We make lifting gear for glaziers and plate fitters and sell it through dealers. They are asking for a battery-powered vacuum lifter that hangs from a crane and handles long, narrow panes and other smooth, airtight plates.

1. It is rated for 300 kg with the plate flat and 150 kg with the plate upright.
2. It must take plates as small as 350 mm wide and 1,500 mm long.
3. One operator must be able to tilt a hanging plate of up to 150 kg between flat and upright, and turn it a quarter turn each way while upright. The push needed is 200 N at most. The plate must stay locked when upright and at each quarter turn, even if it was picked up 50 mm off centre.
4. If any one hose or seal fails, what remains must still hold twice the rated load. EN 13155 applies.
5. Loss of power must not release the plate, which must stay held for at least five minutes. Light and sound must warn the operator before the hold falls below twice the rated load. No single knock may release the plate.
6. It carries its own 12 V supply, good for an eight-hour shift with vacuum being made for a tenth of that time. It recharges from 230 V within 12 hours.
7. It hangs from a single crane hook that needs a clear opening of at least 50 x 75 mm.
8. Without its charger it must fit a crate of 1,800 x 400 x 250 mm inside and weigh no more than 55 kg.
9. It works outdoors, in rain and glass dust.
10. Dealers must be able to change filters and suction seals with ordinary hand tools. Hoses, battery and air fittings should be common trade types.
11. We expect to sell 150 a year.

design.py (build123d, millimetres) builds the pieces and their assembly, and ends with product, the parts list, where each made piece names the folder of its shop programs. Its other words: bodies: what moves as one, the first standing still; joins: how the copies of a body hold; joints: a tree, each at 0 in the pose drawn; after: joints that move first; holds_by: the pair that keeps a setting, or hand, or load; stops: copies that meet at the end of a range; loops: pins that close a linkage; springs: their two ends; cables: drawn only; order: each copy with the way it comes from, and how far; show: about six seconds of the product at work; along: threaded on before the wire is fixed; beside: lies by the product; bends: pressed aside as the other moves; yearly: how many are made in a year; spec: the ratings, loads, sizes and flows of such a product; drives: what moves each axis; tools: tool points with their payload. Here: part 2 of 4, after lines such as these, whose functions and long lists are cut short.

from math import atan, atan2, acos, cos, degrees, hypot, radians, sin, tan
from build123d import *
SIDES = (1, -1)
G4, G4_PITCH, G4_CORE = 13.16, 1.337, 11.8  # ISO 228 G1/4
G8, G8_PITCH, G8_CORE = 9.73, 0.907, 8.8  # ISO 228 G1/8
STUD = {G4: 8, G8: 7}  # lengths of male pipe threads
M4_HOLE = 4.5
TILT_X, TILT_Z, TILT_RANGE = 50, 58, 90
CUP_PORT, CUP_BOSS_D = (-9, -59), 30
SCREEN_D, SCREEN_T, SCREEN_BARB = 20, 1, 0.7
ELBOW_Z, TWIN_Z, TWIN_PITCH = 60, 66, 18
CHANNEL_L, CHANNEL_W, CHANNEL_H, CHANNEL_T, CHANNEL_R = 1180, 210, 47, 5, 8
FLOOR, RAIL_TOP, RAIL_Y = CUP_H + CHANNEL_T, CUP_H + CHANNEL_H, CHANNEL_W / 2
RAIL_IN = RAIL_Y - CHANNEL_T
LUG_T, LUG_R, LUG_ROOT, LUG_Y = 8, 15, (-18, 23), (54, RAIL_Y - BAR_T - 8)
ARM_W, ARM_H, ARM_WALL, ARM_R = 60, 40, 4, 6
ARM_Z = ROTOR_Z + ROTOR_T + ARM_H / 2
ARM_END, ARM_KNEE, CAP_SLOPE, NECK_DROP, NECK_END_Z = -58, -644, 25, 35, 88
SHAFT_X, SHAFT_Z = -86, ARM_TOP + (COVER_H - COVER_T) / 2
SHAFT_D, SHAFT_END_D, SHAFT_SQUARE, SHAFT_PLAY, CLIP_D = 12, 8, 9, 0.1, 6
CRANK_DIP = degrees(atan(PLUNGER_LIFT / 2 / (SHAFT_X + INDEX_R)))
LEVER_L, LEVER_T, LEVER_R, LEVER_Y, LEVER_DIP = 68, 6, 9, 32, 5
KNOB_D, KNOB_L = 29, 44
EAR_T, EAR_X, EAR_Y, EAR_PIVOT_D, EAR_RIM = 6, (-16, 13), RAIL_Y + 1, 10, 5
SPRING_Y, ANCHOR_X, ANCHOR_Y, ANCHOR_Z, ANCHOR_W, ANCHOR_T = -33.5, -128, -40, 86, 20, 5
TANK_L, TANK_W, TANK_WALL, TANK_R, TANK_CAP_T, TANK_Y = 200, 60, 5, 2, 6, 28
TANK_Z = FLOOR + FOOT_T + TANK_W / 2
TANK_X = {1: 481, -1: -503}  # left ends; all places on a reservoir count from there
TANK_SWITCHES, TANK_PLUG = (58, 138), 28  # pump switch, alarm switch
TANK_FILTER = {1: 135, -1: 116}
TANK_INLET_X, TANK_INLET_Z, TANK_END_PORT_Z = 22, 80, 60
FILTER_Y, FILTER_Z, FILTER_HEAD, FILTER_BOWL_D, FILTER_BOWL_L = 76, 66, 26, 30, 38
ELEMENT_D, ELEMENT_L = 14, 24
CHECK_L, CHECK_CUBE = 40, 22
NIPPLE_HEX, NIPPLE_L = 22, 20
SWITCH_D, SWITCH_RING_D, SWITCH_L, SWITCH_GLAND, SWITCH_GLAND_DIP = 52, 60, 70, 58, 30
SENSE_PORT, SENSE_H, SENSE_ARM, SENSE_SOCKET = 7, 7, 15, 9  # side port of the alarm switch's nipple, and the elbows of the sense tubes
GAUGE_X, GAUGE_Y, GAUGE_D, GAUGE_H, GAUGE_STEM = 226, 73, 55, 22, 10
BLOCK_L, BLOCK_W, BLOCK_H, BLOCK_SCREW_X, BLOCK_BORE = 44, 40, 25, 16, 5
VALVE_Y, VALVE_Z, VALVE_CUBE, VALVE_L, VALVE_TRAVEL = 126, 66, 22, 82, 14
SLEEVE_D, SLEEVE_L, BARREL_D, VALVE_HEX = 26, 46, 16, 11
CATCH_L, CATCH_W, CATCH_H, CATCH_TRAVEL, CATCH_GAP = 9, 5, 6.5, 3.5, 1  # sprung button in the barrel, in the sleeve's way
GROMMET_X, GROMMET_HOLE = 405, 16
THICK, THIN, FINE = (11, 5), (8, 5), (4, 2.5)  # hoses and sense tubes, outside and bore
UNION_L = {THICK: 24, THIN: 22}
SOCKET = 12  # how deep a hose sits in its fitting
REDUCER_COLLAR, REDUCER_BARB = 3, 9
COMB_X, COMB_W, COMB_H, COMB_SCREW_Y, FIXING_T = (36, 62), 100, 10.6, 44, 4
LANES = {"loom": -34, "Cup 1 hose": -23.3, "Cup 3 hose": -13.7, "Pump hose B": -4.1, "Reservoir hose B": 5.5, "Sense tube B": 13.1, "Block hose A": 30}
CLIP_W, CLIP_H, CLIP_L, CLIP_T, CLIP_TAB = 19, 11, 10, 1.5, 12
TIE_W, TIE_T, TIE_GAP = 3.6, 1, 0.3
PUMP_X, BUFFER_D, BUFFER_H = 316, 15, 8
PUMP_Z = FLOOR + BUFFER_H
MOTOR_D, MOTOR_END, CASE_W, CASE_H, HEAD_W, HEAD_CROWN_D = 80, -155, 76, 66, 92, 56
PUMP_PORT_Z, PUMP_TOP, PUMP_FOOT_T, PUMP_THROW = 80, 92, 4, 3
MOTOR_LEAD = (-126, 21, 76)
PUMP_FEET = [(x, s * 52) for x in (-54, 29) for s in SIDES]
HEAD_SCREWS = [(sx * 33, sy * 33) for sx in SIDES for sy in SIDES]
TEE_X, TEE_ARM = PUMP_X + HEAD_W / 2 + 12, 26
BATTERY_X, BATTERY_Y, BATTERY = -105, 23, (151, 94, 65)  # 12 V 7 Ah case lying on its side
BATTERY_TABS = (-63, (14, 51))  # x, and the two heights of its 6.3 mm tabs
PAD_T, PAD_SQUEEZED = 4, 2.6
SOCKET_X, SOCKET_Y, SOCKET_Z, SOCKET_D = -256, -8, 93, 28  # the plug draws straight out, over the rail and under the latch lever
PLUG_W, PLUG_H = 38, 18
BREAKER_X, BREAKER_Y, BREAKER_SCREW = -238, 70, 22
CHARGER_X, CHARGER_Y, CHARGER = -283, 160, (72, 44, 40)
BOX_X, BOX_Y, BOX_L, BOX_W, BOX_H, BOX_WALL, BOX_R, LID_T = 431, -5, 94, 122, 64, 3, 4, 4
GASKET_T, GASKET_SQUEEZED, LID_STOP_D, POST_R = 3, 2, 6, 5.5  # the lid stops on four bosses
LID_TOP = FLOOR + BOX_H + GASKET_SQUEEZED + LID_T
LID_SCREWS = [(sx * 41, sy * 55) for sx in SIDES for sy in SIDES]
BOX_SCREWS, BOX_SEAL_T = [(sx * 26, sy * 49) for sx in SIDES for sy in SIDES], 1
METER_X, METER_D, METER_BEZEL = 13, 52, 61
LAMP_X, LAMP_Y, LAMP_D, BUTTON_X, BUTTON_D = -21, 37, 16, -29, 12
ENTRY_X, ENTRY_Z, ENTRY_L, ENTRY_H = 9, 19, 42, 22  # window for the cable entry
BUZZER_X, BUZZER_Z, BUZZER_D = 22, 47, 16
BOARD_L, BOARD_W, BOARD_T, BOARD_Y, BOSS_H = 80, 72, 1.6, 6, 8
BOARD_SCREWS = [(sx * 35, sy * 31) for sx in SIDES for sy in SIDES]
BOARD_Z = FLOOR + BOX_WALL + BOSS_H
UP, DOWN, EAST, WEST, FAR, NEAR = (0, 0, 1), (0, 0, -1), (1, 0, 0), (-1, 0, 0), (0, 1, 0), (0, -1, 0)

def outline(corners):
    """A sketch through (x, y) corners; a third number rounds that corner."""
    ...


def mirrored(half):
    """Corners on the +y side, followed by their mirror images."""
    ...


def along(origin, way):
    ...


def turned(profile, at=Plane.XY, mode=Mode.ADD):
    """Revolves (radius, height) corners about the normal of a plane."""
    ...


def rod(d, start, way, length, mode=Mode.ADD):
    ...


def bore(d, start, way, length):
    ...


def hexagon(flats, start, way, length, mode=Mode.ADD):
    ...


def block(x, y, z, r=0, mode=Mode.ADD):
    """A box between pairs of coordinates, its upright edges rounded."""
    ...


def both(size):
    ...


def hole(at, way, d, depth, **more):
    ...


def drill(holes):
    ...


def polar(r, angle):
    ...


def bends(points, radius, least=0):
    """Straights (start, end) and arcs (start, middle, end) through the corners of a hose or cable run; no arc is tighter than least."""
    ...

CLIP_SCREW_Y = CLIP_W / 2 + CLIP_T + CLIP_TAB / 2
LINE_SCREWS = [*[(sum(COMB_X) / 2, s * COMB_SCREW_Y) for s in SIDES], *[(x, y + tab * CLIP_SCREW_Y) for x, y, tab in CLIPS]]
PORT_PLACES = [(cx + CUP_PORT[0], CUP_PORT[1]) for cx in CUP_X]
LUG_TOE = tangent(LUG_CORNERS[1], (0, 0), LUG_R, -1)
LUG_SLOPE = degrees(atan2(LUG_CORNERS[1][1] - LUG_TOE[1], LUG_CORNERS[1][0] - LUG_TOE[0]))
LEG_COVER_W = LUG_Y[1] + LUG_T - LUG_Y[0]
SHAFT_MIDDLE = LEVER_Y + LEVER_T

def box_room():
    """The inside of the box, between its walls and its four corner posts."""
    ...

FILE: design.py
def make_control_box():
    with BuildPart() as box:
        block(both(BOX_L), both(BOX_W), (0, BOX_H), BOX_R)
        extrude(Pos(0, 0, BOX_WALL) * box_room(), BOX_H, dir=UP, mode=Mode.SUBTRACT)
        for x, y in LID_SCREWS:
            bore(4, (x, y, BOX_H), DOWN, 8)
        for x, y in BOARD_SCREWS:
            rod(7, (x, y + BOARD_Y, BOX_WALL), UP, BOSS_H)
            bore(2.3, (x, y + BOARD_Y, BOX_WALL + BOSS_H), DOWN, BOSS_H + 1)
        for x, y in BOX_SCREWS:
            bore(M4_HOLE, (x, y, 0), UP, BOX_WALL)
        bore(BUZZER_D + 0.4, (BUZZER_X, -BOX_W / 2, BUZZER_Z), FAR, BOX_WALL)
        with BuildSketch(Plane.XZ.offset(BOX_W / 2)):
            with Locations((ENTRY_X, ENTRY_Z)):
                RectangleRounded(ENTRY_L, ENTRY_H, 4)
        extrude(amount=-BOX_WALL, mode=Mode.SUBTRACT)
    return box.part


def make_lid_gasket():
    with BuildPart() as gasket:
        block(both(BOX_L), both(BOX_W), (0, GASKET_T), BOX_R)
        extrude(box_room(), GASKET_T, dir=UP, mode=Mode.SUBTRACT)
        for x, y in LID_SCREWS:
            bore(LID_STOP_D + 0.4, (x, y, 0), UP, GASKET_T)
    return gasket.part


def make_box_lid():
    with BuildPart() as lid:
        block(both(BOX_L), both(BOX_W), (0, LID_T), BOX_R)
        chamfer(lid.edges().group_by(Axis.Z)[-1], 1)
        for s in SIDES:  # locating lips
            y = s * (BOX_W / 2 - BOX_WALL - 1.3)
            block(both(BOX_L - 26), (y - 1, y + 1), (-GASKET_SQUEEZED - 2, 0))
        for x, y in LID_SCREWS:
            rod(LID_STOP_D, (x, y, 0), DOWN, GASKET_SQUEEZED)
        bore(METER_D + 0.5, (METER_X, 0, 0), UP, LID_T)
        bore(BUTTON_D + 0.4, (BUTTON_X, 0, 0), UP, LID_T)
        for s in SIDES:
            bore(LAMP_D + 0.4, (LAMP_X, s * LAMP_Y, 0), UP, LID_T)
        drill([hole((x, y, LID_T), DOWN, 3.4, LID_T + GASKET_SQUEEZED, through=True, countersink=6.72) for x, y in LID_SCREWS])
    return lid.part


def make_board():
    with BuildPart() as board:
        block(both(BOARD_L), both(BOARD_W), (0, BOARD_T))
        for x, y in BOARD_SCREWS:
            bore(3.2, (x, y, 0), UP, BOARD_T)
    return board.part


# ---------------------------------------------------------------- standard fasteners
def shank(d, length):
    turned([(0, 0), (d / 2, 0), (d / 2, 0.5 - length), (d / 2 - 0.5, -length), (0, -length)])


def make_button_screw(d, length):
    head, high, key = {3: (5.7, 1.65, 2), 4: (7.6, 2.2, 2.5), 5: (9.5, 2.75, 3), 8: (14, 4.4, 5)}[d]
    with BuildPart() as screw:
        turned([(0, 0), (head / 2, 0), (head / 2, 0.15 * high), (0.45 * head, 0.4 * high), (0.34 * head, 0.75 * high), (0.22 * head, high), (0, high)])
        shank(d, length)
        hexagon(key, (0, 0, high), DOWN, 0.6 * high, Mode.SUBTRACT)
    return screw.part


def make_cap_screw(d, length):
    head, key = {5: (8.5, 4), 6: (10, 5)}[d]
    with BuildPart() as screw:
        turned([(0, 0), (head / 2, 0), (head / 2, d - 0.5), (head / 2 - 0.5, d), (0, d)])
        shank(d, length)
        hexagon(key, (0, 0, d), DOWN, d / 2, Mode.SUBTRACT)
    return screw.part


def make_countersunk_screw(d, length):
    r = 1.12 * d
    with BuildPart() as screw:
        turned([(0, 0), (r, 0), (d / 2, d / 2 - r), (d / 2, 0.5 - length), (d / 2 - 0.5, -length), (0, -length)])
        hexagon({3: 2, 5: 3, 8: 5}[d], (0, 0, 0), DOWN, 0.44 * d, Mode.SUBTRACT)
    return screw.part


def make_hex_bolt(d, length):
    flats, high = {6: (10, 4), 10: (16, 6.4)}[d]
    with BuildPart() as bolt:
        hexagon(flats, (0, 0, 0), UP, high)
        turned([(0, 0), (0.6 * flats, 0), (0.6 * flats, high - 0.06 * flats), (flats / 2, high), (0, high)], mode=Mode.INTERSECT)
        shank(d, length)
    return bolt.part


def make_tapping_screw():
    with BuildPart() as screw:
        turned([(0, 2.4), (1.8, 2.4), (2.75, 1.3), (2.75, 0), (1.45, 0), (1.45, -7.2), (0.3, -9.5), (0, -9.5)])
    return screw.part


def make_shoulder_screw():
    with BuildPart() as screw:  # ISO 7379: the origin is the end of the shoulder
        r = EAR_PIVOT_D / 2 - 0.025
        turned([(0, 15), (7.5, 15), (8, 14.5), (8, 8), (r, 8), (r, 0), (0, 0)])
        shank(8, 13)
        hexagon(5, (0, 0, 15), DOWN, 4, Mode.SUBTRACT)
    return screw.part


def make_nut(d, flats, high, collar=0):
    with BuildPart() as nut:
        hexagon(flats, (0, 0, 0), UP, high)
        if collar:
            turned([(0, high), (0.47 * flats, high), (0.4 * flats, high + collar), (0, high + collar)])
        bore(d, (0, 0, 0), UP, high + collar)
    return nut.part


def make_ring(inside, outside, high, z=0):
    with BuildPart() as ring:
        rod(outside, (0, 0, z), UP, high)
        bore(inside, (0, 0, z), UP, high)
    return ring.part


def make_e_clip():
    with BuildPart() as clip:
        add(make_ring(CLIP_D, 12, 0.7))
        extrude(outline([(0, 2.6), (6, 3.4), (6, -3.4), (0, -2.6)]), 0.7, dir=UP, mode=Mode.SUBTRACT)
    return clip.part


def make_dowel(d, length):
    r, c = d / 2, d / 10
    with BuildPart() as pin:
        turned([(0, 0), (r - c, 0), (r, c), (r, length - c), (r - c, length), (0, length)])
    return pin.part


def make_spring_post():
    with BuildPart() as post:
        hexagon(8, (0, 0, 0), UP, 2)
        turned([(0, 2), (2.5, 2), (2.5, 9.5), (3.5, 9.5), (3.5, 11), (0, 11)])
        shank(5, ANCHOR_T)
    return post.part


def make_knob():
    with BuildPart() as knob:
        with BuildSketch(Plane.XZ):
            with BuildLine():
                Polyline((0, KNOB_L), (0, 0), (7, 0), (7, 3))
                Spline((7, 3), (KNOB_D / 2, 0.55 * KNOB_L), (0, KNOB_L), tangents=((0.6, 1), (-1, 0)))
            make_face()
        revolve(axis=Axis.Z)
        shank(6, LEVER_T)
    return knob.part


# ---------------------------------------------------------------- bought air parts
GRIP = 0.2  # how much a fitting's nut closes on its hose


def hose_nut(hose, start, way, length):
    """The cap nut of a fitting, with the socket that grips the hose."""
    r, socket, passage = hose[0] / 2 + 2.5, (hose[0] - GRIP) / 2, hose[1] / 2
    turned([(passage, 0), (r, 0), (r, length - 1), (r - 1, length), (socket, length), (socket, length - SOCKET), (passage, length - SOCKET)], along(start, way))


def make_union(thread, hose):
    with BuildPart() as union:
        rod(thread, (0, 0, 0), DOWN, STUD[thread])
        hexagon(hose[0] + 6, (0, 0, 0), UP, 7)
        hose_nut(hose, (0, 0, 7), UP, UNION_L[hose] - 7)
        bore(hose[1], (0, 0, -STUD[thread]), UP, STUD[thread] + 8)
    return union.part


ELBOW_ARM = 26


def make_elbow(hose, high, outlets=(0,)):
    """A swivel elbow G1/4, its outlets toward +x."""
    w = hose[0] / 2 + 3
    with BuildPart() as elbow:
        rod(G4, (0, 0, 0), DOWN, STUD[G4])
        hexagon(16, (0, 0, 0), UP, min(14, high - w - 2))  # tall enough for a spanner above the channel's floor
        rod(13, (0, 0, 0), UP, high)
        block((-w, w), (min(outlets) - w, max(outlets) + w), (high - w, high + w), 2)
        for y in outlets:
            hose_nut(hose, (w, y, high), EAST, ELBOW_ARM - w)
            bore(hose[1], (-2, y, high), EAST, w + 3)
        bore(hose[1], (0, min(outlets) - 2, high), FAR, max(outlets) - min(outlets) + 4)
        bore(hose[1] + 1, (0, 0, -STUD[G4]), UP, STUD[G4] + high)
    return elbow.part


def make_pump_tee():
    reach = TEE_X - PUMP_X - HEAD_W / 2
    with BuildPart() as tee:
        rod(G4, (0, 0, 0), DOWN, STUD[G4])
        hexagon(15, (0, 0, 0), UP, 4)
        block(both(18), both(18), (3.5, reach + 8.5))
        for s in SIDES:
            hose_nut(THIN, (0, s * 9, reach), (0, s, 0), TEE_ARM - 9)
        bore(THIN[1], (0, -10, reach), FAR, 20)
        bore(6, (0, 0, -STUD[G4]), UP, STUD[G4] + reach)
    return tee.part


def make_reducer():
    with BuildPart() as reducer:  # a barb for each hose, either side of a collar
        r, a, b = (THIN[1] + GRIP) / 2, REDUCER_COLLAR / 2, REDUCER_COLLAR / 2 + REDUCER_BARB
        turned(mirrored([(2.1, b), (r, b), (r, a), (THICK[0] / 2, a)]))
    return reducer.part


SENSE_STUD = 4


def make_sense_elbow():
    """A swivel push-in elbow M5, its outlet toward +x."""
    with BuildPart() as elbow:
        rod(5, (0, 0, 0), DOWN, SENSE_STUD)
        hexagon(8, (0, 0, 0), UP, 2.5)
        rod(7.6, (0, 0, 0), UP, SENSE_H + 4)
        rod(7, (0, 0, SENSE_H), EAST, SENSE_ARM)
        bore(FINE[0] - GRIP, (SENSE_ARM, 0, SENSE_H), WEST, SENSE_SOCKET)
        bore(FINE[1], (0, 0, SENSE_H), EAST, SENSE_ARM)
        bore(FINE[1] + 0.3, (0, 0, -SENSE_STUD), UP, SENSE_STUD + SENSE_H + 1.5)
    return elbow.part


def make_switch_nipple():
    with BuildPart() as nipple:
        hexagon(NIPPLE_HEX, (0, 0, 0), UP, NIPPLE_L)
        rod(G4, (0, 0, 0), DOWN, STUD[G4])
        bore(G4, (0, 0, NIPPLE_L), DOWN, 10)
        bore(7, (0, 0, NIPPLE_L), DOWN, NIPPLE_L + STUD[G4])
    return nipple.part


def make_screen():
    with BuildPart() as screen:
        rod(SCREEN_D, (0, 0, 0), UP, SCREEN_T)
        with GridLocations(3.5, 3.5, 3, 3):
            Cylinder(1.3, 4 * SCREEN_T, mode=Mode.SUBTRACT)
    return screen.part


def make_plug(thread):
    r = round(thread + 5) / 2
    with BuildPart() as plug:
        turned([(0, -STUD[thread]), (thread / 2, -STUD[thread]), (thread / 2, 0), (r, 0), (r, 2.5), (r - 0.5, 3), (0, 3)])
        hexagon(round(r) - 3, (0, 0, 3), DOWN, 6, Mode.SUBTRACT)
    return plug.part


VALVE_OUT = VALVE_Y - RAIL_Y


def make_valve_elbow():
    """Its stud points to -z and passes through the rail; the valve screws in from +x."""
    with BuildPart() as elbow:
        rod(G4, (0, 0, 0), DOWN, CHANNEL_T + 9)
        hexagon(17, (0, 0, 0), UP, VALVE_OUT - VALVE_CUBE / 2)
        block(both(VALVE_CUBE), both(VALVE_CUBE), (VALVE_OUT - VALVE_CUBE / 2, VALVE_OUT + VALVE_CUBE / 2), 2)
        bore(G4, (VALVE_CUBE / 2, 0, VALVE_OUT), WEST, 10)
        bore(7, (VALVE_CUBE / 2, 0, VALVE_OUT), WEST, 14)
        bore(7, (0, 0, VALVE_OUT), DOWN, VALVE_OUT + CHANNEL_T + 9)
    return elbow.part


VALVE_PORTS = (VALVE_HEX + 8, VALVE_HEX + 26)  # cup side, reservoir side
CATCH_AT, CATCH_FLOOR = VALVE_HEX + SLEEVE_L + CATCH_GAP + CATCH_L / 2, 1  # along the valve, and above its axis


def make_valve_body():
    end = VALVE_HEX + SLEEVE_L + VALVE_TRAVEL
    with BuildPart() as valve:
        rod(G4, (0, 0, 0), DOWN, STUD[G4])
        hexagon(19, (0, 0, 0), UP, VALVE_HEX)
        rod(BARREL_D, (0, 0, 0), UP, end)
        hexagon(19, (0, 0, end), UP, VALVE_L - end)
        bore(7, (0, 0, VALVE_PORTS[0] + 3), DOWN, VALVE_PORTS[0] + 3 + STUD[G4])
        bore(5.5, (-2.5, 0, VALVE_PORTS[1] - 3), UP, VALVE_L)  # passes under the catch
        bore(11, (0, 0, VALVE_L), DOWN, 13.5)
        with BuildSketch(Plane((CATCH_FLOOR, 0, CATCH_AT), x_dir=UP, z_dir=EAST)):
            SlotOverall(CATCH_L + 0.1, CATCH_W + 0.1)
        extrude(amount=BARREL_D, mode=Mode.SUBTRACT)
        bore(G4, (0, 0, VALVE_L), DOWN, 10)
        for z in VALVE_PORTS:
            bore(5, (-BARREL_D, 0, z), EAST, 2 * BARREL_D)
    return valve.part


def make_valve_sleeve():
    a, b, r = BARREL_D / 2 + 0.03, BARREL_D / 2 + 2.5, SLEEVE_D / 2
    with BuildPart() as sleeve:  # its groove joins the two ports; pushed toward the handle it vents the cups and shuts the reservoir; its O-rings are left out
        turned([(a, 0), (r - 1, 0), (r, 1), (r, SLEEVE_L - 1), (r - 1, SLEEVE_L), (a, SLEEVE_L), (a, 29), (b, 29), (b, 4), (a, 4)])
    return sleeve.part


def make_valve_catch():
    with BuildPart() as catch:  # the sleeve passes only while it is held down, and it springs up behind the returning sleeve; its spring is left out
        with BuildSketch():
            SlotOverall(CATCH_L, CATCH_W)
        extrude(amount=CATCH_H)
        chamfer(catch.edges().group_by(Axis.Z)[-1], 0.4)
    return catch.part


def make_gauge_case():
    r, top = GAUGE_D / 2, GAUGE_STEM + GAUGE_H
    with BuildPart() as case:
        rod(G8, (0, 0, 0), DOWN, STUD[G8])
        block(both(14), both(14), (0, GAUGE_STEM), 1)
        turned([(0, GAUGE_STEM), (r - 2.5, GAUGE_STEM, 2), (r - 2.5, top - 7), (r, top - 7), (r, top, 2), (r - 4, top), (r - 4, top - 6), (0, top - 6)])
        bore(3, (0, 0, -STUD[G8]), UP, STUD[G8] + GAUGE_STEM)
    return case.part


DIAL_R = GAUGE_D / 2 - 4


def make_gauge_dial():
    with BuildPart() as dial:
        rod(2 * DIAL_R, (0, 0, 0), UP, 1)
        with BuildSketch(Plane.XY.offset(1)):
            with PolarLocations(DIAL_R - 4, 11, -45, 297):
                Rectangle(4, 0.8)
        extrude(amount=-0.3, mode=Mode.SUBTRACT)
        bore(2, (0, 0, 0), UP, 1)
    return dial.part


def make_gauge_pointer():
    with BuildPart() as pointer:
        rod(4.5, (0, 0, 0), UP, 2)
        rod(2, (0, 0, 0), DOWN, 1)
        extrude(Pos(0, 0, 1) * outline(mirrored([(-6, 1.3), (DIAL_R - 5, 0.4)])), 0.6, dir=UP)
    return pointer.part


def make_gauge_window():
    with BuildPart() as window:
        rod(2 * DIAL_R, (0, 0, 0), UP, 1.5)
    return window.part


FILTER_OUT = FILTER_Y - TANK_Y - TANK_W / 2


def make_filter_head():
    """Air comes in by the stud on +y, round the element in the bowl on +x, and leaves through its middle toward -x."""
    w = FILTER_HEAD / 2
    with BuildPart() as head:
        block((-w, w), (-w, w), (-w, w), 2)
        turned([(0, -w - 1), (7, -w - 1), (7, w + 1), (0, w + 1)])
        for way in (UP, DOWN):
            bore(6, Vector(way) * (w - 1), way, 2)
        hexagon(17, (0, w, 0), FAR, FILTER_OUT - w)
        rod(G4, (0, FILTER_OUT, 0), FAR, STUD[G4])
        bore(6, (2.5, 6, 0), FAR, FILTER_OUT + STUD[G4])
        bore(5, (0, 9.6, 0), EAST, w)
        bore(G4, (-w, 0, 0), EAST, 10)
        bore(6, (-w, 0, 0), EAST, 2 * w)
    return head.part


def make_filter_bowl():
    r = FILTER_BOWL_D / 2
    with BuildPart() as bowl:
        turned([(r - 3, 0), (r, 0), (r, 4), (r - 1, 4), (r - 1, FILTER_BOWL_L - 6), (r, FILTER_BOWL_L - 6), (r, FILTER_BOWL_L, 3), (0, FILTER_BOWL_L), (0, FILTER_BOWL_L - 2), (r - 3, FILTER_BOWL_L - 2, 2)])
        with BuildSketch(Plane.XY.offset(8)):  # grip ribs
            with PolarLocations(r - 1, 14):
                Rectangle(1.8, 2)
        extrude(amount=FILTER_BOWL_L - 20)
    return bowl.part


def make_filter_element():
    with BuildPart() as element:
        rod(ELEMENT_D, (0, 0, 0), UP, ELEMENT_L)
        bore(6, (0, 0, 0), UP, ELEMENT_L - 2)
        with Locations(*[Location((0, 0, z), (90, 0, 0)) for z in (6, 12, 18)]):
            Cylinder(2.2, ELEMENT_D + 1, mode=Mode.SUBTRACT)
    return element.part


def make_check_valve():
    with BuildPart() as valve:
        rod(G4, (0, 0, -STUD[G4]), UP, STUD[G4] + CHECK_L)
        hexagon(17, (0, 0, 0), UP, 7)
        block(both(CHECK_CUBE), both(CHECK_CUBE), (CHECK_L - 24, CHECK_L), 3)
        bore(6, (0, 0, -STUD[G4]), UP, STUD[G4] + CHECK_L)
        bore(G4, (0, 0, CHECK_L), DOWN, 10)
    return valve.part


SWITCH_BASE_L = 13


def make_switch_base():
    r = SWITCH_RING_D / 2
    with BuildPart() as base:
        hexagon(19, (0, 0, 0), UP, 4)
        turned([(0, -STUD[G4]), (G4 / 2, -STUD[G4]), (G4 / 2, 0), (9, 0), (9, 4), (r - 6, 4.5), (r, 5.5), (r, SWITCH_BASE_L), (0, SWITCH_BASE_L)])
        bore(4, (0, 0, -STUD[G4]), UP, STUD[G4] + 10)
    return base.part


GLAND_WAY = Vector(*polar(1, -SWITCH_GLAND_DIP), 0)
GLAND_OUT = SWITCH_D / 2 + 9


def make_switch_cap():
    r, z = SWITCH_D / 2, SWITCH_BASE_L
    with BuildPart() as cap:
        turned([(0, z), (r + 3.5, z), (r + 3.5, z + 5), (r + 1.5, z + 5.5), (r + 1.5, z + 11), (r, z + 12), (r - 1.5, SWITCH_L, 5), (0, SWITCH_L)])
        for s in SIDES:  # flutes for the cap's screws
            bore(7, (*polar(s * r, SWITCH_GLAND_DIP), SWITCH_L), DOWN, 30)
        rod(14, (0, 0, SWITCH_GLAND), GLAND_WAY, GLAND_OUT - 4)
        hexagon(15, Vector(0, 0, SWITCH_GLAND) + GLAND_WAY * (GLAND_OUT - 4), GLAND_WAY, 4)
    return cap.part


def make_grommet():
    a, r = THICK[0] / 2, GROMMET_HOLE / 2
    with BuildPart() as grommet:
        turned([(a, -2), (r, -2), (r + 0.8, 0), (r, 0), (r, CHANNEL_T), (r + 2, CHANNEL_T), (r + 1.5, CHANNEL_T + 2), (a, CHANNEL_T + 2)])
    return grommet.part


# ---------------------------------------------------------------- pump, a bought unit
PUMP_AXIS = MOTOR_D / 2
DIAPHRAGM_D, DIAPHRAGM_T, DIAPHRAGM_SEAT, VALVE_PLATE_T = 72, 1.5, 1.2, 6
HEAD_Z = CASE_H + VALVE_PLATE_T
ARMATURE = (-132, 70, 46)  # start, length, diameter
ECCENTRIC_D, ROD_W, ROD_PLATE_D, RETAINER_D, DIAPHRAGM_DISH = 15, 9, 36, 8, 1.5
ROD_RISE = CASE_H - DIAPHRAGM_SEAT - DIAPHRAGM_DISH - PUMP_AXIS
ROD_L, ROD_LEAN = hypot(ROD_RISE, PUMP_THROW), degrees(atan(PUMP_THROW / ROD_RISE))
PUMP_RPM = 2400  # 50 mm of working diameter and 6 mm of stroke draw 28 l/min


def make_pump_body():
    w, r = HEAD_W / 2, MOTOR_D / 2
    with BuildPart() as body:
        turned([(0, MOTOR_END), (r - 14, MOTOR_END), (r - 12, MOTOR_END + 3), (r - 3, MOTOR_END + 3), (r, MOTOR_END + 6), (r, MOTOR_END + 14), (r - 0.8, MOTOR_END + 14),
                (r - 0.8, -62), (r, -62), (r, -w - 5), (24, -w - 5), (24, 6 - w), (0, 6 - w)], along((0, 0, PUMP_AXIS), EAST))
        with BuildSketch(along((MOTOR_END + 0.5, 0, PUMP_AXIS), EAST)):  # ribs of the motor's end shield
            with PolarLocations(r - 9, 12):
                Rectangle(11, 2.5)
        extrude(amount=3)
        rod(12, (MOTOR_LEAD[0], 0, PUMP_AXIS), (0, MOTOR_LEAD[1], MOTOR_LEAD[2] - PUMP_AXIS), r + 2)  # bush of the motor's lead
        block((2 - w, w - 2), both(CASE_W), (0, CASE_H), 14)
        block((-w, w), (-w, w), (CASE_H - 7, CASE_H), 24)
        for x, y in PUMP_FEET:
            block((x - 8, x + 8), sorted((0, y * 60 / 52)), (0, PUMP_FOOT_T), 3)
            bore(M4_HOLE, (x, y, 0), UP, PUMP_FOOT_T)
        block((-62, -40), both(40), (0, 10))
        block(both(64), both(60), (6, CASE_H - 8), 10, Mode.SUBTRACT)
        bore(DIAPHRAGM_D - 10, (0, 0, CASE_H), DOWN, 9)
        bore(DIAPHRAGM_D, (0, 0, CASE_H), DOWN, DIAPHRAGM_SEAT)
        bore(ARMATURE[2] + 2, (ARMATURE[0] - 1, 0, PUMP_AXIS), EAST, ARMATURE[1] + 2)
        bore(10, (MOTOR_END + 8, 0, PUMP_AXIS), EAST, -MOTOR_END - 30)
        for x, y in HEAD_SCREWS:
            bore(4, (x, y, CASE_H), DOWN, 6)
    return body.part


def make_pump_rotor():
    with BuildPart() as rotor:  # shaft, armature, counterweight and eccentric, at half stroke
        rod(9.95, (MOTOR_END + 8.2, 0, 0), EAST, -MOTOR_END - 14)
        rod(ARMATURE[2], (ARMATURE[0], 0, 0), EAST, ARMATURE[1])
        rod(25, (-15, -4, 0), EAST, 8)
        rod(ECCENTRIC_D + 3, (-7, PUMP_THROW, 0), EAST, 7 - ROD_W / 2 - 0.2)
        rod(ECCENTRIC_D - 0.05, (-7, PUMP_THROW, 0), EAST, 7 + ROD_W / 2 + 0.2)
        rod(ECCENTRIC_D + 3, (ROD_W / 2 + 0.2, PUMP_THROW, 0), EAST, 2)
    return rotor.part


def make_pump_rod():
    with BuildPart() as con_rod:  # with its ball bearing, and the retaining screw that clamps the diaphragm
        rod(30, (-ROD_W / 2, 0, 0), EAST, ROD_W)
        block(both(ROD_W), both(12), (10, ROD_L - 2))
        rod(ROD_PLATE_D, (0, 0, ROD_L - 3), UP, 3)
        turned([(0, 0), (RETAINER_D / 2, 0), (RETAINER_D / 2, DIAPHRAGM_T), (12, DIAPHRAGM_T), (11, DIAPHRAGM_T + 1), (0, DIAPHRAGM_T + 1)], Plane.XY.offset(ROD_L))
        bore(ECCENTRIC_D, (-ROD_W, 0, 0), EAST, 2 * ROD_W)
    return con_rod.part


def make_pump_diaphragm():
    middle, free = Plane(Location((0, 0, -DIAPHRAGM_DISH), (ROD_LEAN, 0, 0))), DIAPHRAGM_D / 2 - 6
    web = Face.make_surface_from_curves(Edge.make_circle(ROD_PLATE_D / 2, middle), Edge.make_circle(free))
    with BuildPart() as diaphragm:  # its rim, the web that flexes, and the middle that leans with the rod
        add(make_ring(2 * free, DIAPHRAGM_D, DIAPHRAGM_T))
        add(Solid.extrude(web, (0, 0, DIAPHRAGM_T)))
        add(Solid.extrude(Face(Wire.make_circle(ROD_PLATE_D / 2, middle)), (0, 0, DIAPHRAGM_T)))
        bore(RETAINER_D + 0.1, middle.origin - middle.z_dir, middle.z_dir, 3 * DIAPHRAGM_T)
    return diaphragm.part


def make_pump_valve_plate():
    with BuildPart() as plate:
        block(both(HEAD_W - 1), both(HEAD_W - 1), (0, VALVE_PLATE_T), 23.5)
        turned([(0, 0), (DIAPHRAGM_D / 2 - 5, 0), (19, PUMP_THROW + 0.5), (0, PUMP_THROW + 0.5)], mode=Mode.SUBTRACT)
        for s in SIDES:
            bore(6, (s * 12, 0, 0), UP, VALVE_PLATE_T)
        for x, y in HEAD_SCREWS:
            bore(4.4, (x, y, 0), UP, VALVE_PLATE_T)
    return plate.part


HEAD_T = 9


def make_pump_head():
    w, port = HEAD_W / 2, PUMP_PORT_Z - HEAD_Z
    with BuildPart() as head:
        block((-w, w), (-w, w), (0, HEAD_T), 24)
        fillet(head.edges().group_by(Axis.Z)[-1], 2)
        turned([(0, 1), (HEAD_CROWN_D / 2 + 2, 1), (HEAD_CROWN_D / 2, PUMP_TOP - HEAD_Z, 3), (0, PUMP_TOP - HEAD_Z)])
        extrude(Plane.YZ * outline([(-10, 0), (10, 0), (9, port + 9, 6), (-9, port + 9, 6)]), w, both=True)
        bore(G4, (w, 0, port), WEST, 10)
        for s in SIDES:  # inlet on +x, exhaust on -x
            bore(6, (s * w, 0, port), (-s, 0, 0), w - 9)
            bore(8, (s * 12, 0, 0), UP, port)
        for x, y in HEAD_SCREWS:
            bore(4.4, (x, y, 0), UP, HEAD_T)
    return head.part


def make_buffer():
    with BuildPart() as buffer:
        rod(BUFFER_D, (0, 0, 0), UP, BUFFER_H)
        shank(4, 6)
        bore(4, (0, 0, BUFFER_H), DOWN, 5)
    return buffer.part


# ---------------------------------------------------------------- bought electric parts
def make_battery():
    with BuildPart() as battery:
        block(both(BATTERY[0]), both(BATTERY[1]), (0, BATTERY[2]))
        fillet(battery.edges(), 3)
        for z in BATTERY_TABS[1]:
            block((BATTERY_TABS[0] - 3.15, BATTERY_TABS[0] + 3.15), (BATTERY[1] / 2, BATTERY[1] / 2 + 7), (z - 0.4, z + 0.4))
    return battery.part


BREAKER_H, BREAKER_STUD = 32, 7


def make_breaker():
    with BuildPart() as breaker:
        block(both(2 * BREAKER_SCREW + 10), both(14), (0, 2), 4)
        block(both(32), both(20), (0, 20), 3)
        for s in SIDES:
            bore(M4_HOLE, (s * BREAKER_SCREW, 0, 0), UP, 2)
            rod(5, (s * BREAKER_STUD, 0, 20), UP, BREAKER_H - 20)
            hexagon(8, (s * BREAKER_STUD, 0, 20), UP, 7)
    return breaker.part


SOCKET_FRONT, SOCKET_BACK, PLUG_L = 30, 24, 40


def make_charging_socket():
    with BuildPart() as socket:
        turned([(0, -SOCKET_BACK), (SOCKET_D / 2, -SOCKET_BACK), (SOCKET_D / 2, 0), (19, 0), (19, 4), (16.5, 4), (16.5, SOCKET_FRONT), (6, SOCKET_FRONT), (6, 8), (0, 8)])
        for s in SIDES:
            block(both(6.3), (s * 6 - 0.4, s * 6 + 0.4), (-SOCKET_BACK - 7, -SOCKET_BACK))
    return socket.part


def make_charging_plug():
    with BuildPart() as plug:  # ISO 4165 pin
        turned([(0, -20), (5, -20), (6.01, -19), (6.01, 0), (PLUG_H / 2 - 0.5, 0), (PLUG_H / 2 - 0.5, 24), (5, PLUG_L), (0, PLUG_L)])
        extrude(Plane.XZ * outline([(-PLUG_W / 2, 0, 2), (PLUG_W / 2, 0, 2), (PLUG_W / 2, 15, 4), (8, 21), (-8, 21), (-PLUG_W / 2, 15, 4)]), PLUG_H / 2, both=True)
    return plug.part


def make_charger():
    with BuildPart() as charger:
        extrude(outline([(-CHARGER[0] / 2, -CHARGER[1] / 2, 5), (CHARGER[0] / 2, -CHARGER[1] / 2, 5), (CHARGER[0] / 2, 2, 5), (8, CHARGER[1] / 2, 8), (-CHARGER[0] / 2, CHARGER[1] / 2, 12)]), CHARGER[2], dir=UP)
        fillet(charger.edges().group_by(Axis.Z)[-1], 3)
        for s in SIDES:  # EN 50075 pins
            rod(4, (2, CHARGER[1] / 2 - 3, CHARGER[2] / 2 + s * 9.5), FAR, 22)
    return charger.part


METER_DEPTH, LAMP_DEPTH = 28, 24


def make_meter():
    r = METER_BEZEL / 2
    with BuildPart() as meter:
        turned([(0, -METER_DEPTH), (METER_D / 2, -METER_DEPTH), (METER_D / 2, 0), (r, 0), (r, 5, 2), (r - 5, 5), (r - 6, 3), (0, 3)])
        with BuildSketch(Plane.XY.offset(3)):  # bar of lamps
            with PolarLocations(18, 10, 125, 122):
                Rectangle(7, 2.2)
        extrude(amount=-0.8, mode=Mode.SUBTRACT)
        block((-8, -1), both(22), (2.2, 3), 1, Mode.SUBTRACT)
        rod(7, (17, 0, 3), UP, 2.5)  # test button
    return meter.part


def make_panel_part(d, head):
    """A lamp, push button or buzzer that goes through the lid or the wall."""
    with BuildPart() as part:
        turned([(0, -LAMP_DEPTH), (d / 2, -LAMP_DEPTH), (d / 2, 0), (head / 2, 0), (head / 2, 2), (head / 2 - 2, 2.5), (head / 2 - 2.5, 5.5, 1.5), (0, 6)])
    return part.part


def make_cable_entry():
    with BuildPart() as entry:
        for grow, start, length in ((2, -2, 2), (0, 0, BOX_WALL), (1, BOX_WALL, 1.5)):
            with BuildSketch(Plane.XY.offset(start)):
                RectangleRounded(ENTRY_L + 2 * grow, ENTRY_H + 2 * grow, 4 + grow)
            extrude(amount=length)
        for x, z, d in ENTRY_HOLES:
            bore(d, (x - BOX_X - ENTRY_X, FLOOR + ENTRY_Z - z, -2), UP, 8)
    return entry.part

def make_cable_clip():
    """A saddle over lines that run along x; its tab points to +y."""
    a, b, top = CLIP_W / 2, CLIP_W / 2 + CLIP_T, CLIP_H + CLIP_T
    section = outline([(-b, 0), (-a, 0), (-a, CLIP_H, 2), (a, CLIP_H, 2), (a, 0), (b + CLIP_TAB, 0), (b + CLIP_TAB, FIXING_T), (b, FIXING_T, 1), (b, top, 2 + CLIP_T), (-b, top, 2 + CLIP_T)])
    with BuildPart() as clip:
        extrude(Plane.YZ * section, CLIP_L / 2, both=True)
        bore(M4_HOLE, (0, CLIP_SCREW_Y, 0), UP, FIXING_T)
    return clip.part


LOOM_HALF, LOOM_R = 2.3, 5.6  # the loom is four leads in a square
TIES = {"Hose tie": (THIN[0] / 2, THIN[0] / 2), "Large tie": (THICK[0] / 2, THIN[0] / 2), "Loom tie": (LOOM_R, THIN[0] / 2), "Small tie": (THIN[0] / 2, FINE[0] / 2)}


def make_tie(first, second):
    """A cable tie drawn tight round two lines of these radii; the first lies on the z axis, the second toward +x."""
    apart = first + second + TIE_GAP
    lean = degrees(acos((first - second) / apart))
    with BuildPart() as tie:
        for grow, mode in ((TIE_T, Mode.ADD), (0, Mode.SUBTRACT)):
            a, b = Vector(polar(first + grow, lean)), Vector(polar(second + grow, lean)) + Vector(apart, 0)
            with BuildSketch():
                with BuildLine():
                    Line(a, b)
                    ThreePointArc(b, (apart + second + grow, 0), (b.X, -b.Y))
                    Line((b.X, -b.Y), (a.X, -a.Y))
                    ThreePointArc((a.X, -a.Y), (-first - grow, 0), a)
                make_face()
            extrude(amount=TIE_W / 2, both=True, mode=mode)
        block((apart + second + TIE_T / 2, apart + second + 4), both(4), both(TIE_W + 1))  # its head
    return tie.part


# ---------------------------------------------------------------- hose runs: corners from socket to socket
THIN_Z, FINE_Z, LOOM_FLOOR_Z = FLOOR + THIN[0] / 2 + 0.3, FLOOR + FINE[0] / 2 + 0.2, FLOOR + 2 * LOOM_HALF  # lying on the floor
TIED_Z, PAIR = THIN_Z + TIE_T, THIN[0] + TIE_GAP  # where a tie passes under two hoses, and how far apart it holds them
VALVE_X = GAUGE_X + VALVE_CUBE / 2
VALVE_END = VALVE_X + VALVE_L + UNION_L[THICK] - SOCKET
FILTER_X = {s: TANK_X[s] + TANK_FILTER[s] for s in SIDES}
CHECK_END = {s: FILTER_X[s] - FILTER_HEAD / 2 - CHECK_L - UNION_L[hose] + SOCKET for s, hose in zip(SIDES, (THIN, THICK))}
BLOCK_END = {s: GAUGE_X + s * (BLOCK_L / 2 + UNION_L[THIN] - SOCKET) for s in SIDES}
ELBOW_END, INLET_H = ELBOW_ARM - SOCKET, 14
TEE_Z, TEE_END = PUMP_Z + PUMP_PORT_Z, TEE_ARM - SOCKET
INLET_Y = TANK_Y + TANK_W / 2 + INLET_H
PORT_X, PORT_Y = [x for x, _ in PORT_PLACES], CUP_PORT[1]
ELBOW_TURNS = {0: -60, 2: 180, 3: -135}  # which way the outlets of cups 1, 3 and 4 point
HOSE_R = {THICK: 25, THIN: 24, FINE: 12}  # no bend is tighter


def facing(origin, way, x_dir=None):
    return Location(Plane(origin=origin, z_dir=way, x_dir=x_dir))


def elbow_socket(k, out):
    x, y = polar(out, ELBOW_TURNS[k])
    return PORT_X[k] + x, PORT_Y + y, ELBOW_Z


def lane(name, start, end, z=THIN_Z):
    """The straight of a line through the comb."""
    return [(start, LANES[name], z), (end, LANES[name], z)]


# Elbows of the sense tubes: under gauge blocks A and B, and under the nipples of alarm switches A and B
SENSE_AT = [*[facing((GAUGE_X, s * GAUGE_Y, VALVE_Z - BLOCK_H / 2), DOWN, way) for s, way in zip(SIDES, (EAST, FAR))],
            *[facing((TANK_X[s] + TANK_SWITCHES[1], s * (TANK_Y - TANK_W / 2 - SENSE_PORT), TANK_Z - NIPPLE_HEX / 2), DOWN, (-s, 0, 0)) for s in SIDES]]


def sense_socket(k, out=0):
    return tuple((SENSE_AT[k] * Pos(SENSE_ARM - SENSE_SOCKET + out, 0, SENSE_H)).position)


# The turn at filter B is too tight for plain hose, and is a moulded bend
RETURN_X, RETURN_END, RETURN_Y, RETURN_Z = -474, -460, -93, 46.5
RETURN_STEP = Vector(0, RETURN_Y + FILTER_Y, RETURN_Z - FILTER_Z)
RETURN_AT = facing((RETURN_X, -FILTER_Y, FILTER_Z), WEST, RETURN_STEP)

# Circuit B's two lines: one above the other beside the pump, then side by side on the floor
BESIDE_PUMP = (-47, 61)
OVER_THICK = BESIDE_PUMP[1] + (THICK[0] + THIN[0]) / 2 + TIE_GAP
SLOPE_TOP, SLOPE_FOOT, PAIR_END = Vector(235, *BESIDE_PUMP), Vector(150, -24, TIED_Z), Vector(100, 0, TIED_Z)
SLOPE_WAY, PAIR_WAY = (SLOPE_FOOT - SLOPE_TOP).normalized(), (PAIR_END - SLOPE_FOOT).normalized()
PAIR_STEP = Vector(UP).cross(PAIR_WAY) * PAIR
REDUCERS = [(SLOPE_FOOT - SLOPE_WAY * 18, SLOPE_WAY), (Vector(RETURN_END + REDUCER_COLLAR / 2, RETURN_Y, RETURN_Z), Vector(EAST))]  # middle and way
RAIL_LANE, BATTERY_LANE, LOOM_Y, LOOM_TIED_Z = -94.7, -32, -84.5, 45
OVER_RETURN = RETURN_Z + (PAIR ** 2 - (RAIL_LANE - RETURN_Y) ** 2) ** 0.5
OVER_LOOM, OVER_THIN = LOOM_TIED_Z + LOOM_R + THIN[0] / 2 + TIE_GAP, TIED_Z + (THIN[0] + FINE[0]) / 2 + TIE_GAP


def reducer_face(k, side):
    middle, way = REDUCERS[k]
    return tuple(middle + way * side * REDUCER_COLLAR / 2)


HOSES = {
    "Valve hose A": (THICK, [(VALVE_END, VALVE_Y, VALVE_Z), (GROMMET_X, VALVE_Y, VALVE_Z), (GROMMET_X, INLET_Y, VALVE_Z), (465, INLET_Y, TANK_INLET_Z),
                             (TANK_X[1] + TANK_INLET_X - ELBOW_END, INLET_Y, TANK_INLET_Z)]),
    "Pump hose A": (THIN, [(TEE_X, TEE_END, TEE_Z), (TEE_X, 58, TEE_Z), (TEE_X, 70, THIN_Z), (485, 70, THIN_Z), (528, FILTER_Y, FILTER_Z), (CHECK_END[1], FILTER_Y, FILTER_Z)]),
    "Valve hose B": (THICK, [(VALVE_END, -VALVE_Y, VALVE_Z), (GROMMET_X, -VALVE_Y, VALVE_Z), (GROMMET_X, -75, VALVE_Z), (368, -75, 62), (337, *BESIDE_PUMP), SLOPE_TOP, reducer_face(0, -1)]),
    "Reservoir hose B": (THIN, [reducer_face(0, 1), SLOPE_FOOT, PAIR_END, *lane("Reservoir hose B", 86, 11.5), (-26, BATTERY_LANE, THIN_Z), (-80, BATTERY_LANE, THIN_Z), (-110, BATTERY_LANE, TIED_Z),
                                (-228, BATTERY_LANE, TIED_Z), (-268, -TANK_Y, TANK_END_PORT_Z), (TANK_X[-1] + TANK_L + UNION_L[THIN] - SOCKET, -TANK_Y, TANK_END_PORT_Z)]),
    "Pump hose B": (THIN, [(TEE_X, -TEE_END, TEE_Z), (TEE_X, -52, TEE_Z), (TEE_X, -52, 73), (337, BESIDE_PUMP[0], OVER_THICK), (222, BESIDE_PUMP[0], OVER_THICK), (178, BESIDE_PUMP[0], 52),
                           SLOPE_FOOT + PAIR_STEP, PAIR_END + PAIR_STEP, *lane("Pump hose B", 86, 15.5), (-21, BATTERY_LANE - PAIR, THIN_Z), (-78, BATTERY_LANE - PAIR, THIN_Z), (-108, -53.5, THIN_Z),
                           (-142, -53.5, THIN_Z), (-166, -44.5, THIN_Z), (-198, -44.5, THIN_Z), (-230, -64.8, THIN_Z), (-270, -64.8, THIN_Z), (-325, RETURN_Y, RETURN_Z), reducer_face(1, 1)]),
    "Block hose A": (THIN, [(BLOCK_END[-1], GAUGE_Y, VALVE_Z), (165, GAUGE_Y, VALVE_Z), (118, 62, 50), *lane("Block hose A", 72, 28), (6, 28, 57), (-14, PORT_Y + TWIN_PITCH / 2, TWIN_Z),
                            (PORT_X[1] + ELBOW_END, PORT_Y + TWIN_PITCH / 2, TWIN_Z)]),
    "Cup 3 hose": (THIN, [elbow_socket(2, ELBOW_END), (123, PORT_Y, ELBOW_Z), *lane("Cup 3 hose", 80, 19.5), (-20, -53, THIN_Z),
                          (-70, PORT_Y - TWIN_PITCH / 2, TWIN_Z), (PORT_X[1] + ELBOW_END, PORT_Y - TWIN_PITCH / 2, TWIN_Z)]),
    "Cup 1 hose": (THIN, [(BLOCK_END[-1], -GAUGE_Y, VALVE_Z), (165, -GAUGE_Y, VALVE_Z), (123, -GAUGE_Y, 57), *lane("Cup 1 hose", 76, 23.5), (-29, -75.5, THIN_Z), (-130, -75.5, THIN_Z),
                          (-160, -73.2, THIN_Z), (-266, -73.2, THIN_Z), (-305, RAIL_LANE, OVER_RETURN), (-420, RAIL_LANE, OVER_RETURN), (-452, RAIL_LANE, ELBOW_Z),
                          (PORT_X[0] + (PORT_Y - RAIL_LANE) / tan(radians(60)), RAIL_LANE, ELBOW_Z), elbow_socket(0, ELBOW_END)]),
    "Cup 4 hose": (THIN, [(BLOCK_END[1], -GAUGE_Y, VALVE_Z), (279, -GAUGE_Y, VALVE_Z), (303, LOOM_Y, OVER_LOOM), (328, LOOM_Y, OVER_LOOM), (378, -88, 78), (430, -89, 78),
                          elbow_socket(3, 44), elbow_socket(3, ELBOW_END)]),
    "Sense tube A": (FINE, [sense_socket(0), sense_socket(0, 16), (275, 68, FINE_Z), (385, 62.5, FINE_Z), (555, 62.5, FINE_Z), (555, sense_socket(2)[1], FINE_Z), (577, sense_socket(2)[1], FINE_Z),
                            sense_socket(2, 15), sense_socket(2)]),
    "Sense tube B": (FINE, [sense_socket(1), sense_socket(1, 22), (195, -22, FINE_Z), (150, -14, FINE_Z), *lane("Sense tube B", 92, 30, FINE_Z), (15, 10, 49.5), (-27, BATTERY_LANE, 49),
                            (-48, BATTERY_LANE - PAIR / 2, 47), (-74, BATTERY_LANE - PAIR / 2, 47), (-100, BATTERY_LANE, OVER_THIN), (-212, BATTERY_LANE, OVER_THIN), (-232, -17, 47), (-282, -15, 47),
                            (-302, sense_socket(3)[1], 50), sense_socket(3, 15), sense_socket(3)])}
# The middle of the first line, the way it runs, and the way to the second
TIE_AT = {"Hose tie": [(SLOPE_FOOT + PAIR_WAY * 9, PAIR_WAY, PAIR_STEP), ((-360, RAIL_LANE, OVER_RETURN), EAST, (0, RETURN_Y - RAIL_LANE, RETURN_Z - OVER_RETURN))],
          "Large tie": ((322, *BESIDE_PUMP), EAST, UP), "Loom tie": ((316, LOOM_Y, LOOM_TIED_Z), EAST, UP), "Small tie": ((-200, BATTERY_LANE, TIED_Z), EAST, UP)}


def make_hose(name):
    """A hose as it is laid, from its first end."""
    size, points = HOSES[name]
    runs = bends([Vector(p) - Vector(points[0]) for p in points], HOSE_R[size], least=HOSE_R[size])
    with BuildPart() as hose:
        with BuildLine():
            for run in runs:
                Line(*run) if len(run) == 2 else ThreePointArc(*run)
        with BuildSketch(along((0, 0, 0), runs[0][1] - runs[0][0])):
            Circle(size[0] / 2)
            Circle(size[1] / 2, mode=Mode.SUBTRACT)
        sweep()
    return hose.part


def make_return_bend():
    span, first, second = RETURN_STEP.length, RETURN_X - CHECK_END[-1], RETURN_X - RETURN_END
    with BuildPart() as bend:
        with BuildLine(Plane.XZ):
            Line((0, first), (0, 0))
            ThreePointArc((0, 0), (span / 2, span / 2), (span, 0))
            Line((span, 0), (span, second))
        with BuildSketch(Plane.XY.offset(first)):
            Circle(THICK[0] / 2)
            Circle(THICK[1] / 2, mode=Mode.SUBTRACT)
        sweep()
    return bend.part


def make_hose_comb():
    with BuildPart() as comb:  # a groove for each line; its roof keeps them off the tilt pin, and its sides off the lugs
        block(COMB_X, both(COMB_W), (0, COMB_H), 3)
        for name, y in LANES.items():
            if name == "loom":
                block(COMB_X, (y - 2 * LOOM_HALF - 0.2, y + 2 * LOOM_HALF + 0.2), (0, 4 * LOOM_HALF + 0.1), mode=Mode.SUBTRACT)
                continue
            size = HOSES[name][0]
            r, z = size[0] / 2 + 0.1, (FINE_Z if size == FINE else THIN_Z) - FLOOR
            block(COMB_X, (y - r, y + r), (0, z), mode=Mode.SUBTRACT)
            bore(2 * r, (COMB_X[0], y, z), EAST, COMB_X[1] - COMB_X[0])
        for x, y in LINE_SCREWS[:2]:
            bore(M4_HOLE, (x, y, 0), UP, COMB_H)
            bore(8.2, (x, y, FIXING_T), UP, COMB_H)
    return comb.part


# ---------------------------------------------------------------- cable runs
NIPPLE_AT = [facing((TANK_X[s] + x, s * (TANK_Y - TANK_W / 2), TANK_Z), (0, -s, 0), (s, 0, 0)) for s in SIDES for x in TANK_SWITCHES]
SWITCH_AT = [place * Location((0, 0, NIPPLE_L), (0, 0, 180 + 2 * SWITCH_GLAND_DIP)) for place in NIPPLE_AT]
WALL_Y = BOX_Y - BOX_W / 2
LOOM_X, LOOM_Z, ENTRY_HALF = 432, 53, 2.8
POWER_D, SIGNAL_D, PUMP_LEAD_D = 3, 4.5, 6  # the battery leads are AWG 16, the thickest that a JST VH contact takes
# The loom of four leads from the reservoir under the arm and the battery to the control box: its middle line
LOOM = [(-287, 30, 79), (-287, -35, 79), (-287, -75, 68), (-235, -75, 54), (-176, -75, 53), (-148, LOOM_Y, 52), (-118, LOOM_Y, LOOM_FLOOR_Z), (-22.5, LOOM_Y, LOOM_FLOOR_Z), *lane("loom", 28, 71, LOOM_FLOOR_Z),
        (110, -73.3, LOOM_FLOOR_Z), (194, -73.3, LOOM_FLOOR_Z), (216, LOOM_Y, LOOM_TIED_Z), (332, LOOM_Y, LOOM_TIED_Z), (350, LOOM_Y, LOOM_FLOOR_Z), (395, LOOM_Y, LOOM_FLOOR_Z),
        (LOOM_X, -88, LOOM_Z), (LOOM_X, WALL_Y + 12, LOOM_Z)]
PUMP_LEAD_Z, SWITCH_LEAD_X = 62.5, (446, 454)
ENTRY_HOLES = [*[(LOOM_X + a * ENTRY_HALF, LOOM_Z + b * ENTRY_HALF, d) for a, d in zip(SIDES, (SIGNAL_D, POWER_D)) for b in SIDES], (LOOM_X, PUMP_LEAD_Z, PUMP_LEAD_D),
               *[(x, LOOM_Z, SIGNAL_D) for x in SWITCH_LEAD_X]]


def loom_lane(left, high):
    """The corners of one lead in the loom, beside and above its middle line; the leads spread at the cable entry."""
    points = [Vector(p) for p in LOOM]
    normals = [Vector(a.Y - b.Y, b.X - a.X, 0).normalized() for a, b in zip(points, points[1:])]
    mitres = [normals[0], *[(a + b) / (1 + a.dot(b)) for a, b in zip(normals, normals[1:])], normals[-1]]
    halves = [LOOM_HALF] * (len(points) - 2) + [ENTRY_HALF] * 2
    return [tuple(p + m * left * half + Vector(0, 0, high * half)) for p, m, half in zip(points, mitres, halves)]


def gland(k, out=0):
    return tuple((SWITCH_AT[k] * Pos(Vector(0, 0, SWITCH_GLAND) + GLAND_WAY * (GLAND_OUT + out))).position)


def on_board(x, y, z=8):
    return (BOX_X + x, BOX_Y + BOARD_Y + y, BOARD_Z + BOARD_T + z)


def cable(d, finish, points, radius=None):
    through = []
    for run in bends(points, radius or 3.4 * d):
        if len(run) == 2:
            way = (run[1] - run[0]).normalized()
            ends = run if (run[1] - run[0]).length > 4 else run[:1]
            through += [["frame", [round(v, 1) for v in p], [round(v, 3) for v in way]] for p in ends]
    through[-1][1] = [round(v, 1) for v in points[-1]]
    return {"d": d, "finish": finish, "through": through}


TAB_X, TAB_Y = BATTERY_X + BATTERY_TABS[0], BATTERY_Y + BATTERY[1] / 2 + 7
MINUS_Z, PLUS_Z = [FLOOR + PAD_SQUEEZED + z for z in BATTERY_TABS[1]]
STUD_Z, SOCKET_TAB_Y = FLOOR + BREAKER_H, SOCKET_Y + SOCKET_BACK + 7
PLUG_END_Y = SOCKET_Y - SOCKET_FRONT - PLUG_L
PLUGS = dict(J1=(-16, -28), J2=(-1, -28), J3=(13, -29), J4=(25, -29), J5=(13, -19), J6=(25, -19), J7=(-33, 14), J8=(25, 30), J9=(13, 30), J10=(0, 30), J11=(31, 12))  # on the board
LID_UNDER = LID_TOP - LAMP_DEPTH
# plug, place under the lid, heights of the lead's start and bends, and half the way from wire to wire
LID_LEADS = [("J7", BUTTON_X, 0, LID_UNDER, 76, 15, (0, 3.75)), ("J8", LAMP_X, LAMP_Y, LID_UNDER, 76, 22, (1, 1)), ("J9", LAMP_X, -LAMP_Y, LID_UNDER, 72, 17, (1, 0)),
             ("J10", -3, 16, LID_TOP - METER_DEPTH, 71, 15, (2, 0))]
WIRE_D, BUZZER_HALF = 1.4, 3
POLES = ((-1, "red rubber"), (1, "black rubber"))
CABLES = [
    # battery plus to the breaker, breaker and battery minus to the board and to the charging socket
    (POWER_D, "red rubber", [(TAB_X, TAB_Y, PLUS_Z), (TAB_X, 92, PLUS_Z), (BREAKER_X + BREAKER_STUD, 92, PLUS_Z), (BREAKER_X + BREAKER_STUD, BREAKER_Y, STUD_Z)]),
    (POWER_D, "red rubber", [(BREAKER_X - BREAKER_STUD, BREAKER_Y, STUD_Z), (BREAKER_X - BREAKER_STUD - 8, BREAKER_Y, 84), (-284.2, 66, 82), *loom_lane(1, 1), on_board(-18, -43), on_board(-18, -28)]),
    (POWER_D, "black rubber", [(TAB_X, TAB_Y, MINUS_Z), (TAB_X, 92, MINUS_Z), (-195, 92, 47), (-215, 88, 44), (-262, 88, 44), (-284.2, 66, 70), *loom_lane(1, -1), on_board(-14, -41, 4), on_board(-14, -28, 4)]),
    (POWER_D, "red rubber", [(BREAKER_X - BREAKER_STUD, BREAKER_Y - 2.5, STUD_Z - 3), (BREAKER_X - BREAKER_STUD, 58, STUD_Z - 3), (SOCKET_X, 46, SOCKET_Z + 6), (SOCKET_X, SOCKET_TAB_Y, SOCKET_Z + 6)]),
    (POWER_D, "black rubber", [(TAB_X - 3.2, TAB_Y - 3, MINUS_Z), (-190, TAB_Y - 3, MINUS_Z), (-218, 50, 62), (SOCKET_X, 40, SOCKET_Z - 6), (SOCKET_X, SOCKET_TAB_Y, SOCKET_Z - 6)]),
    # the four vacuum switches
    (SIGNAL_D, "grey rubber", [gland(2), gland(2, 14), (-380, 84, 46), (-320, 84, 46), (-289.8, 66, 70), *loom_lane(-1, -1), on_board(14, -42, 4), on_board(*PLUGS["J3"], 4)]),
    (SIGNAL_D, "grey rubber", [gland(3), gland(3, 10), (-302, 62, 70), (-289.8, 46, 82), *loom_lane(-1, 1), on_board(10, -40, 12), on_board(*PLUGS["J5"], 8)]),
    (SIGNAL_D, "grey rubber", [gland(0), gland(0, 8), (482, -77, 46), (SWITCH_LEAD_X[1], -89, LOOM_Z), (SWITCH_LEAD_X[1], WALL_Y + 12, LOOM_Z), on_board(*PLUGS["J4"], 4)]),
    (SIGNAL_D, "grey rubber", [gland(1), gland(1, 10), (574, -52, 42), (577, -22, 41), (668, -20, 41), (698, -2, 46), (702, -44, 46), (660, -95, 47), (490, -94, 46), (SWITCH_LEAD_X[0], -90, LOOM_Z),
                               (SWITCH_LEAD_X[0], WALL_Y + 12, LOOM_Z), on_board(20, -36, 14), on_board(*PLUGS["J6"], 8)]),
    # pump motor
    (PUMP_LEAD_D, "black rubber", [tuple(Vector(PUMP_X, 0, PUMP_Z) + Vector(MOTOR_LEAD)), (202, 22, 136), (245, -14, 134), (268, -58, 112), (279, -60, 70), (296, -66, 41.2), (330, -75.5, 41.2), (380, -75.5, 41.2),
                                   (398, -81, 55), (LOOM_X, -91, PUMP_LEAD_Z), (LOOM_X, WALL_Y + 14, PUMP_LEAD_Z), on_board(*PLUGS["J2"])]),
    # power button, lamps and meter in the lid and the buzzer in the wall, two wires each
    *[(WIRE_D, finish, [(BOX_X + x + k * dx, BOX_Y + y + k * dy, top), (BOX_X + x + k * dx, BOX_Y + y + k * dy, knee), *[on_board(PLUGS[plug][0] + k * dx, PLUGS[plug][1] + k * dy, z) for z in (rise, 8)]])
      for plug, x, y, top, knee, rise, (dx, dy) in LID_LEADS for k, finish in POLES],
    *[(WIRE_D, finish, [*[(BOX_X + BUZZER_X + k * BUZZER_HALF, WALL_Y + LAMP_DEPTH + y, FLOOR + BUZZER_Z - drop) for y, drop in ((0, 0), (6, 0), (8, 14))],
                        *[on_board(PLUGS["J11"][0] + k * BUZZER_HALF, PLUGS["J11"][1], z) for z in (18, 8)]]) for k, finish in POLES],
    # the charger's lead, lying in loose turns
    (5, "black rubber", [(SOCKET_X, PLUG_END_Y, SOCKET_Z), (SOCKET_X, -97, SOCKET_Z), (-300, -97, 90), (-378, -88, 90), (-388, -60, 114), (-415, -8, 112), (-490, -34, 114), (-545, -66, 96),
                         (-650, -70, 40), (-680, -92, 3), (-700, -52, 3), (-740, -34, 3), (-768, -60, 3), (-775, -100, 3), (-815, -90, 3), (-838, -10, 3), (-780, 20, 3), (-720, 0, 3), (-678, 5, 9),
                         (-668, 60, 9), (-725, 45, 9), (-750, 130, 3), (-710, 162, 3), (-685, 118, 3), (-640, 109, 32), (-345, 109, 32), (CHARGER_X - 22, 109, CHARGER[2] / 2),
                         (CHARGER_X - 22, CHARGER_Y - CHARGER[1] / 2, CHARGER[2] / 2)], 40)]


# ---------------------------------------------------------------- places
def upright(x, y, z, turn=0):
    """For a plate that stands along the channel: its face at y, its thickness toward -y."""
    return Location(Plane((x, y, z), x_dir=EAST, z_dir=NEAR)) * Rot(0, 0, turn)


def across(y, thickness, side):
    """The +y face of a plate that begins y from the middle, on that side."""
    return y + thickness if side > 0 else -y


LEG_AT = [Location(Plane((TILT_X + LUG_TOE[0], s * (LUG_Y[0] + LEG_COVER_W / 2), TILT_Z + LUG_TOE[1]), x_dir=(polar(1, LUG_SLOPE)[0], 0, polar(1, LUG_SLOPE)[1]),
                         z_dir=(polar(1, LUG_SLOPE - 90)[0], 0, polar(1, LUG_SLOPE - 90)[1]))) for s in SIDES]
CAP_AT = Location(Plane((ARM_END + ARM_H / 2 * tan(radians(CAP_SLOPE)), 0, ARM_Z - ARM_H / 2), x_dir=(-sin(radians(CAP_SLOPE)), 0, cos(radians(CAP_SLOPE))),
                        z_dir=(cos(radians(CAP_SLOPE)), 0, sin(radians(CAP_SLOPE)))))
SHAFT_AT = facing((SHAFT_X, -SHAFT_MIDDLE, SHAFT_Z), FAR, EAST) * Rot(0, 0, -CRANK_DIP)
LEVER_AT = upright(SHAFT_X, -LEVER_Y, SHAFT_Z, LEVER_DIP)
BLOCK_AT = [Location((GAUGE_X, s * RAIL_IN, VALVE_Z), (0, 0, 90 - 90 * s)) for s in SIDES]
GAUGE_AT = [Location((GAUGE_X, s * GAUGE_Y, VALVE_Z + BLOCK_H / 2), (0, 0, 90)) for s in SIDES]
DIAL_Z = GAUGE_STEM + GAUGE_H - 6
FILTER_AT = [Location((FILTER_X[s], s * FILTER_Y, FILTER_Z), (90 + 90 * s, 0, 0)) for s in SIDES]
BUZZER_AT = facing((BOX_X + BUZZER_X, WALL_Y, FLOOR + BUZZER_Z), NEAR, EAST)
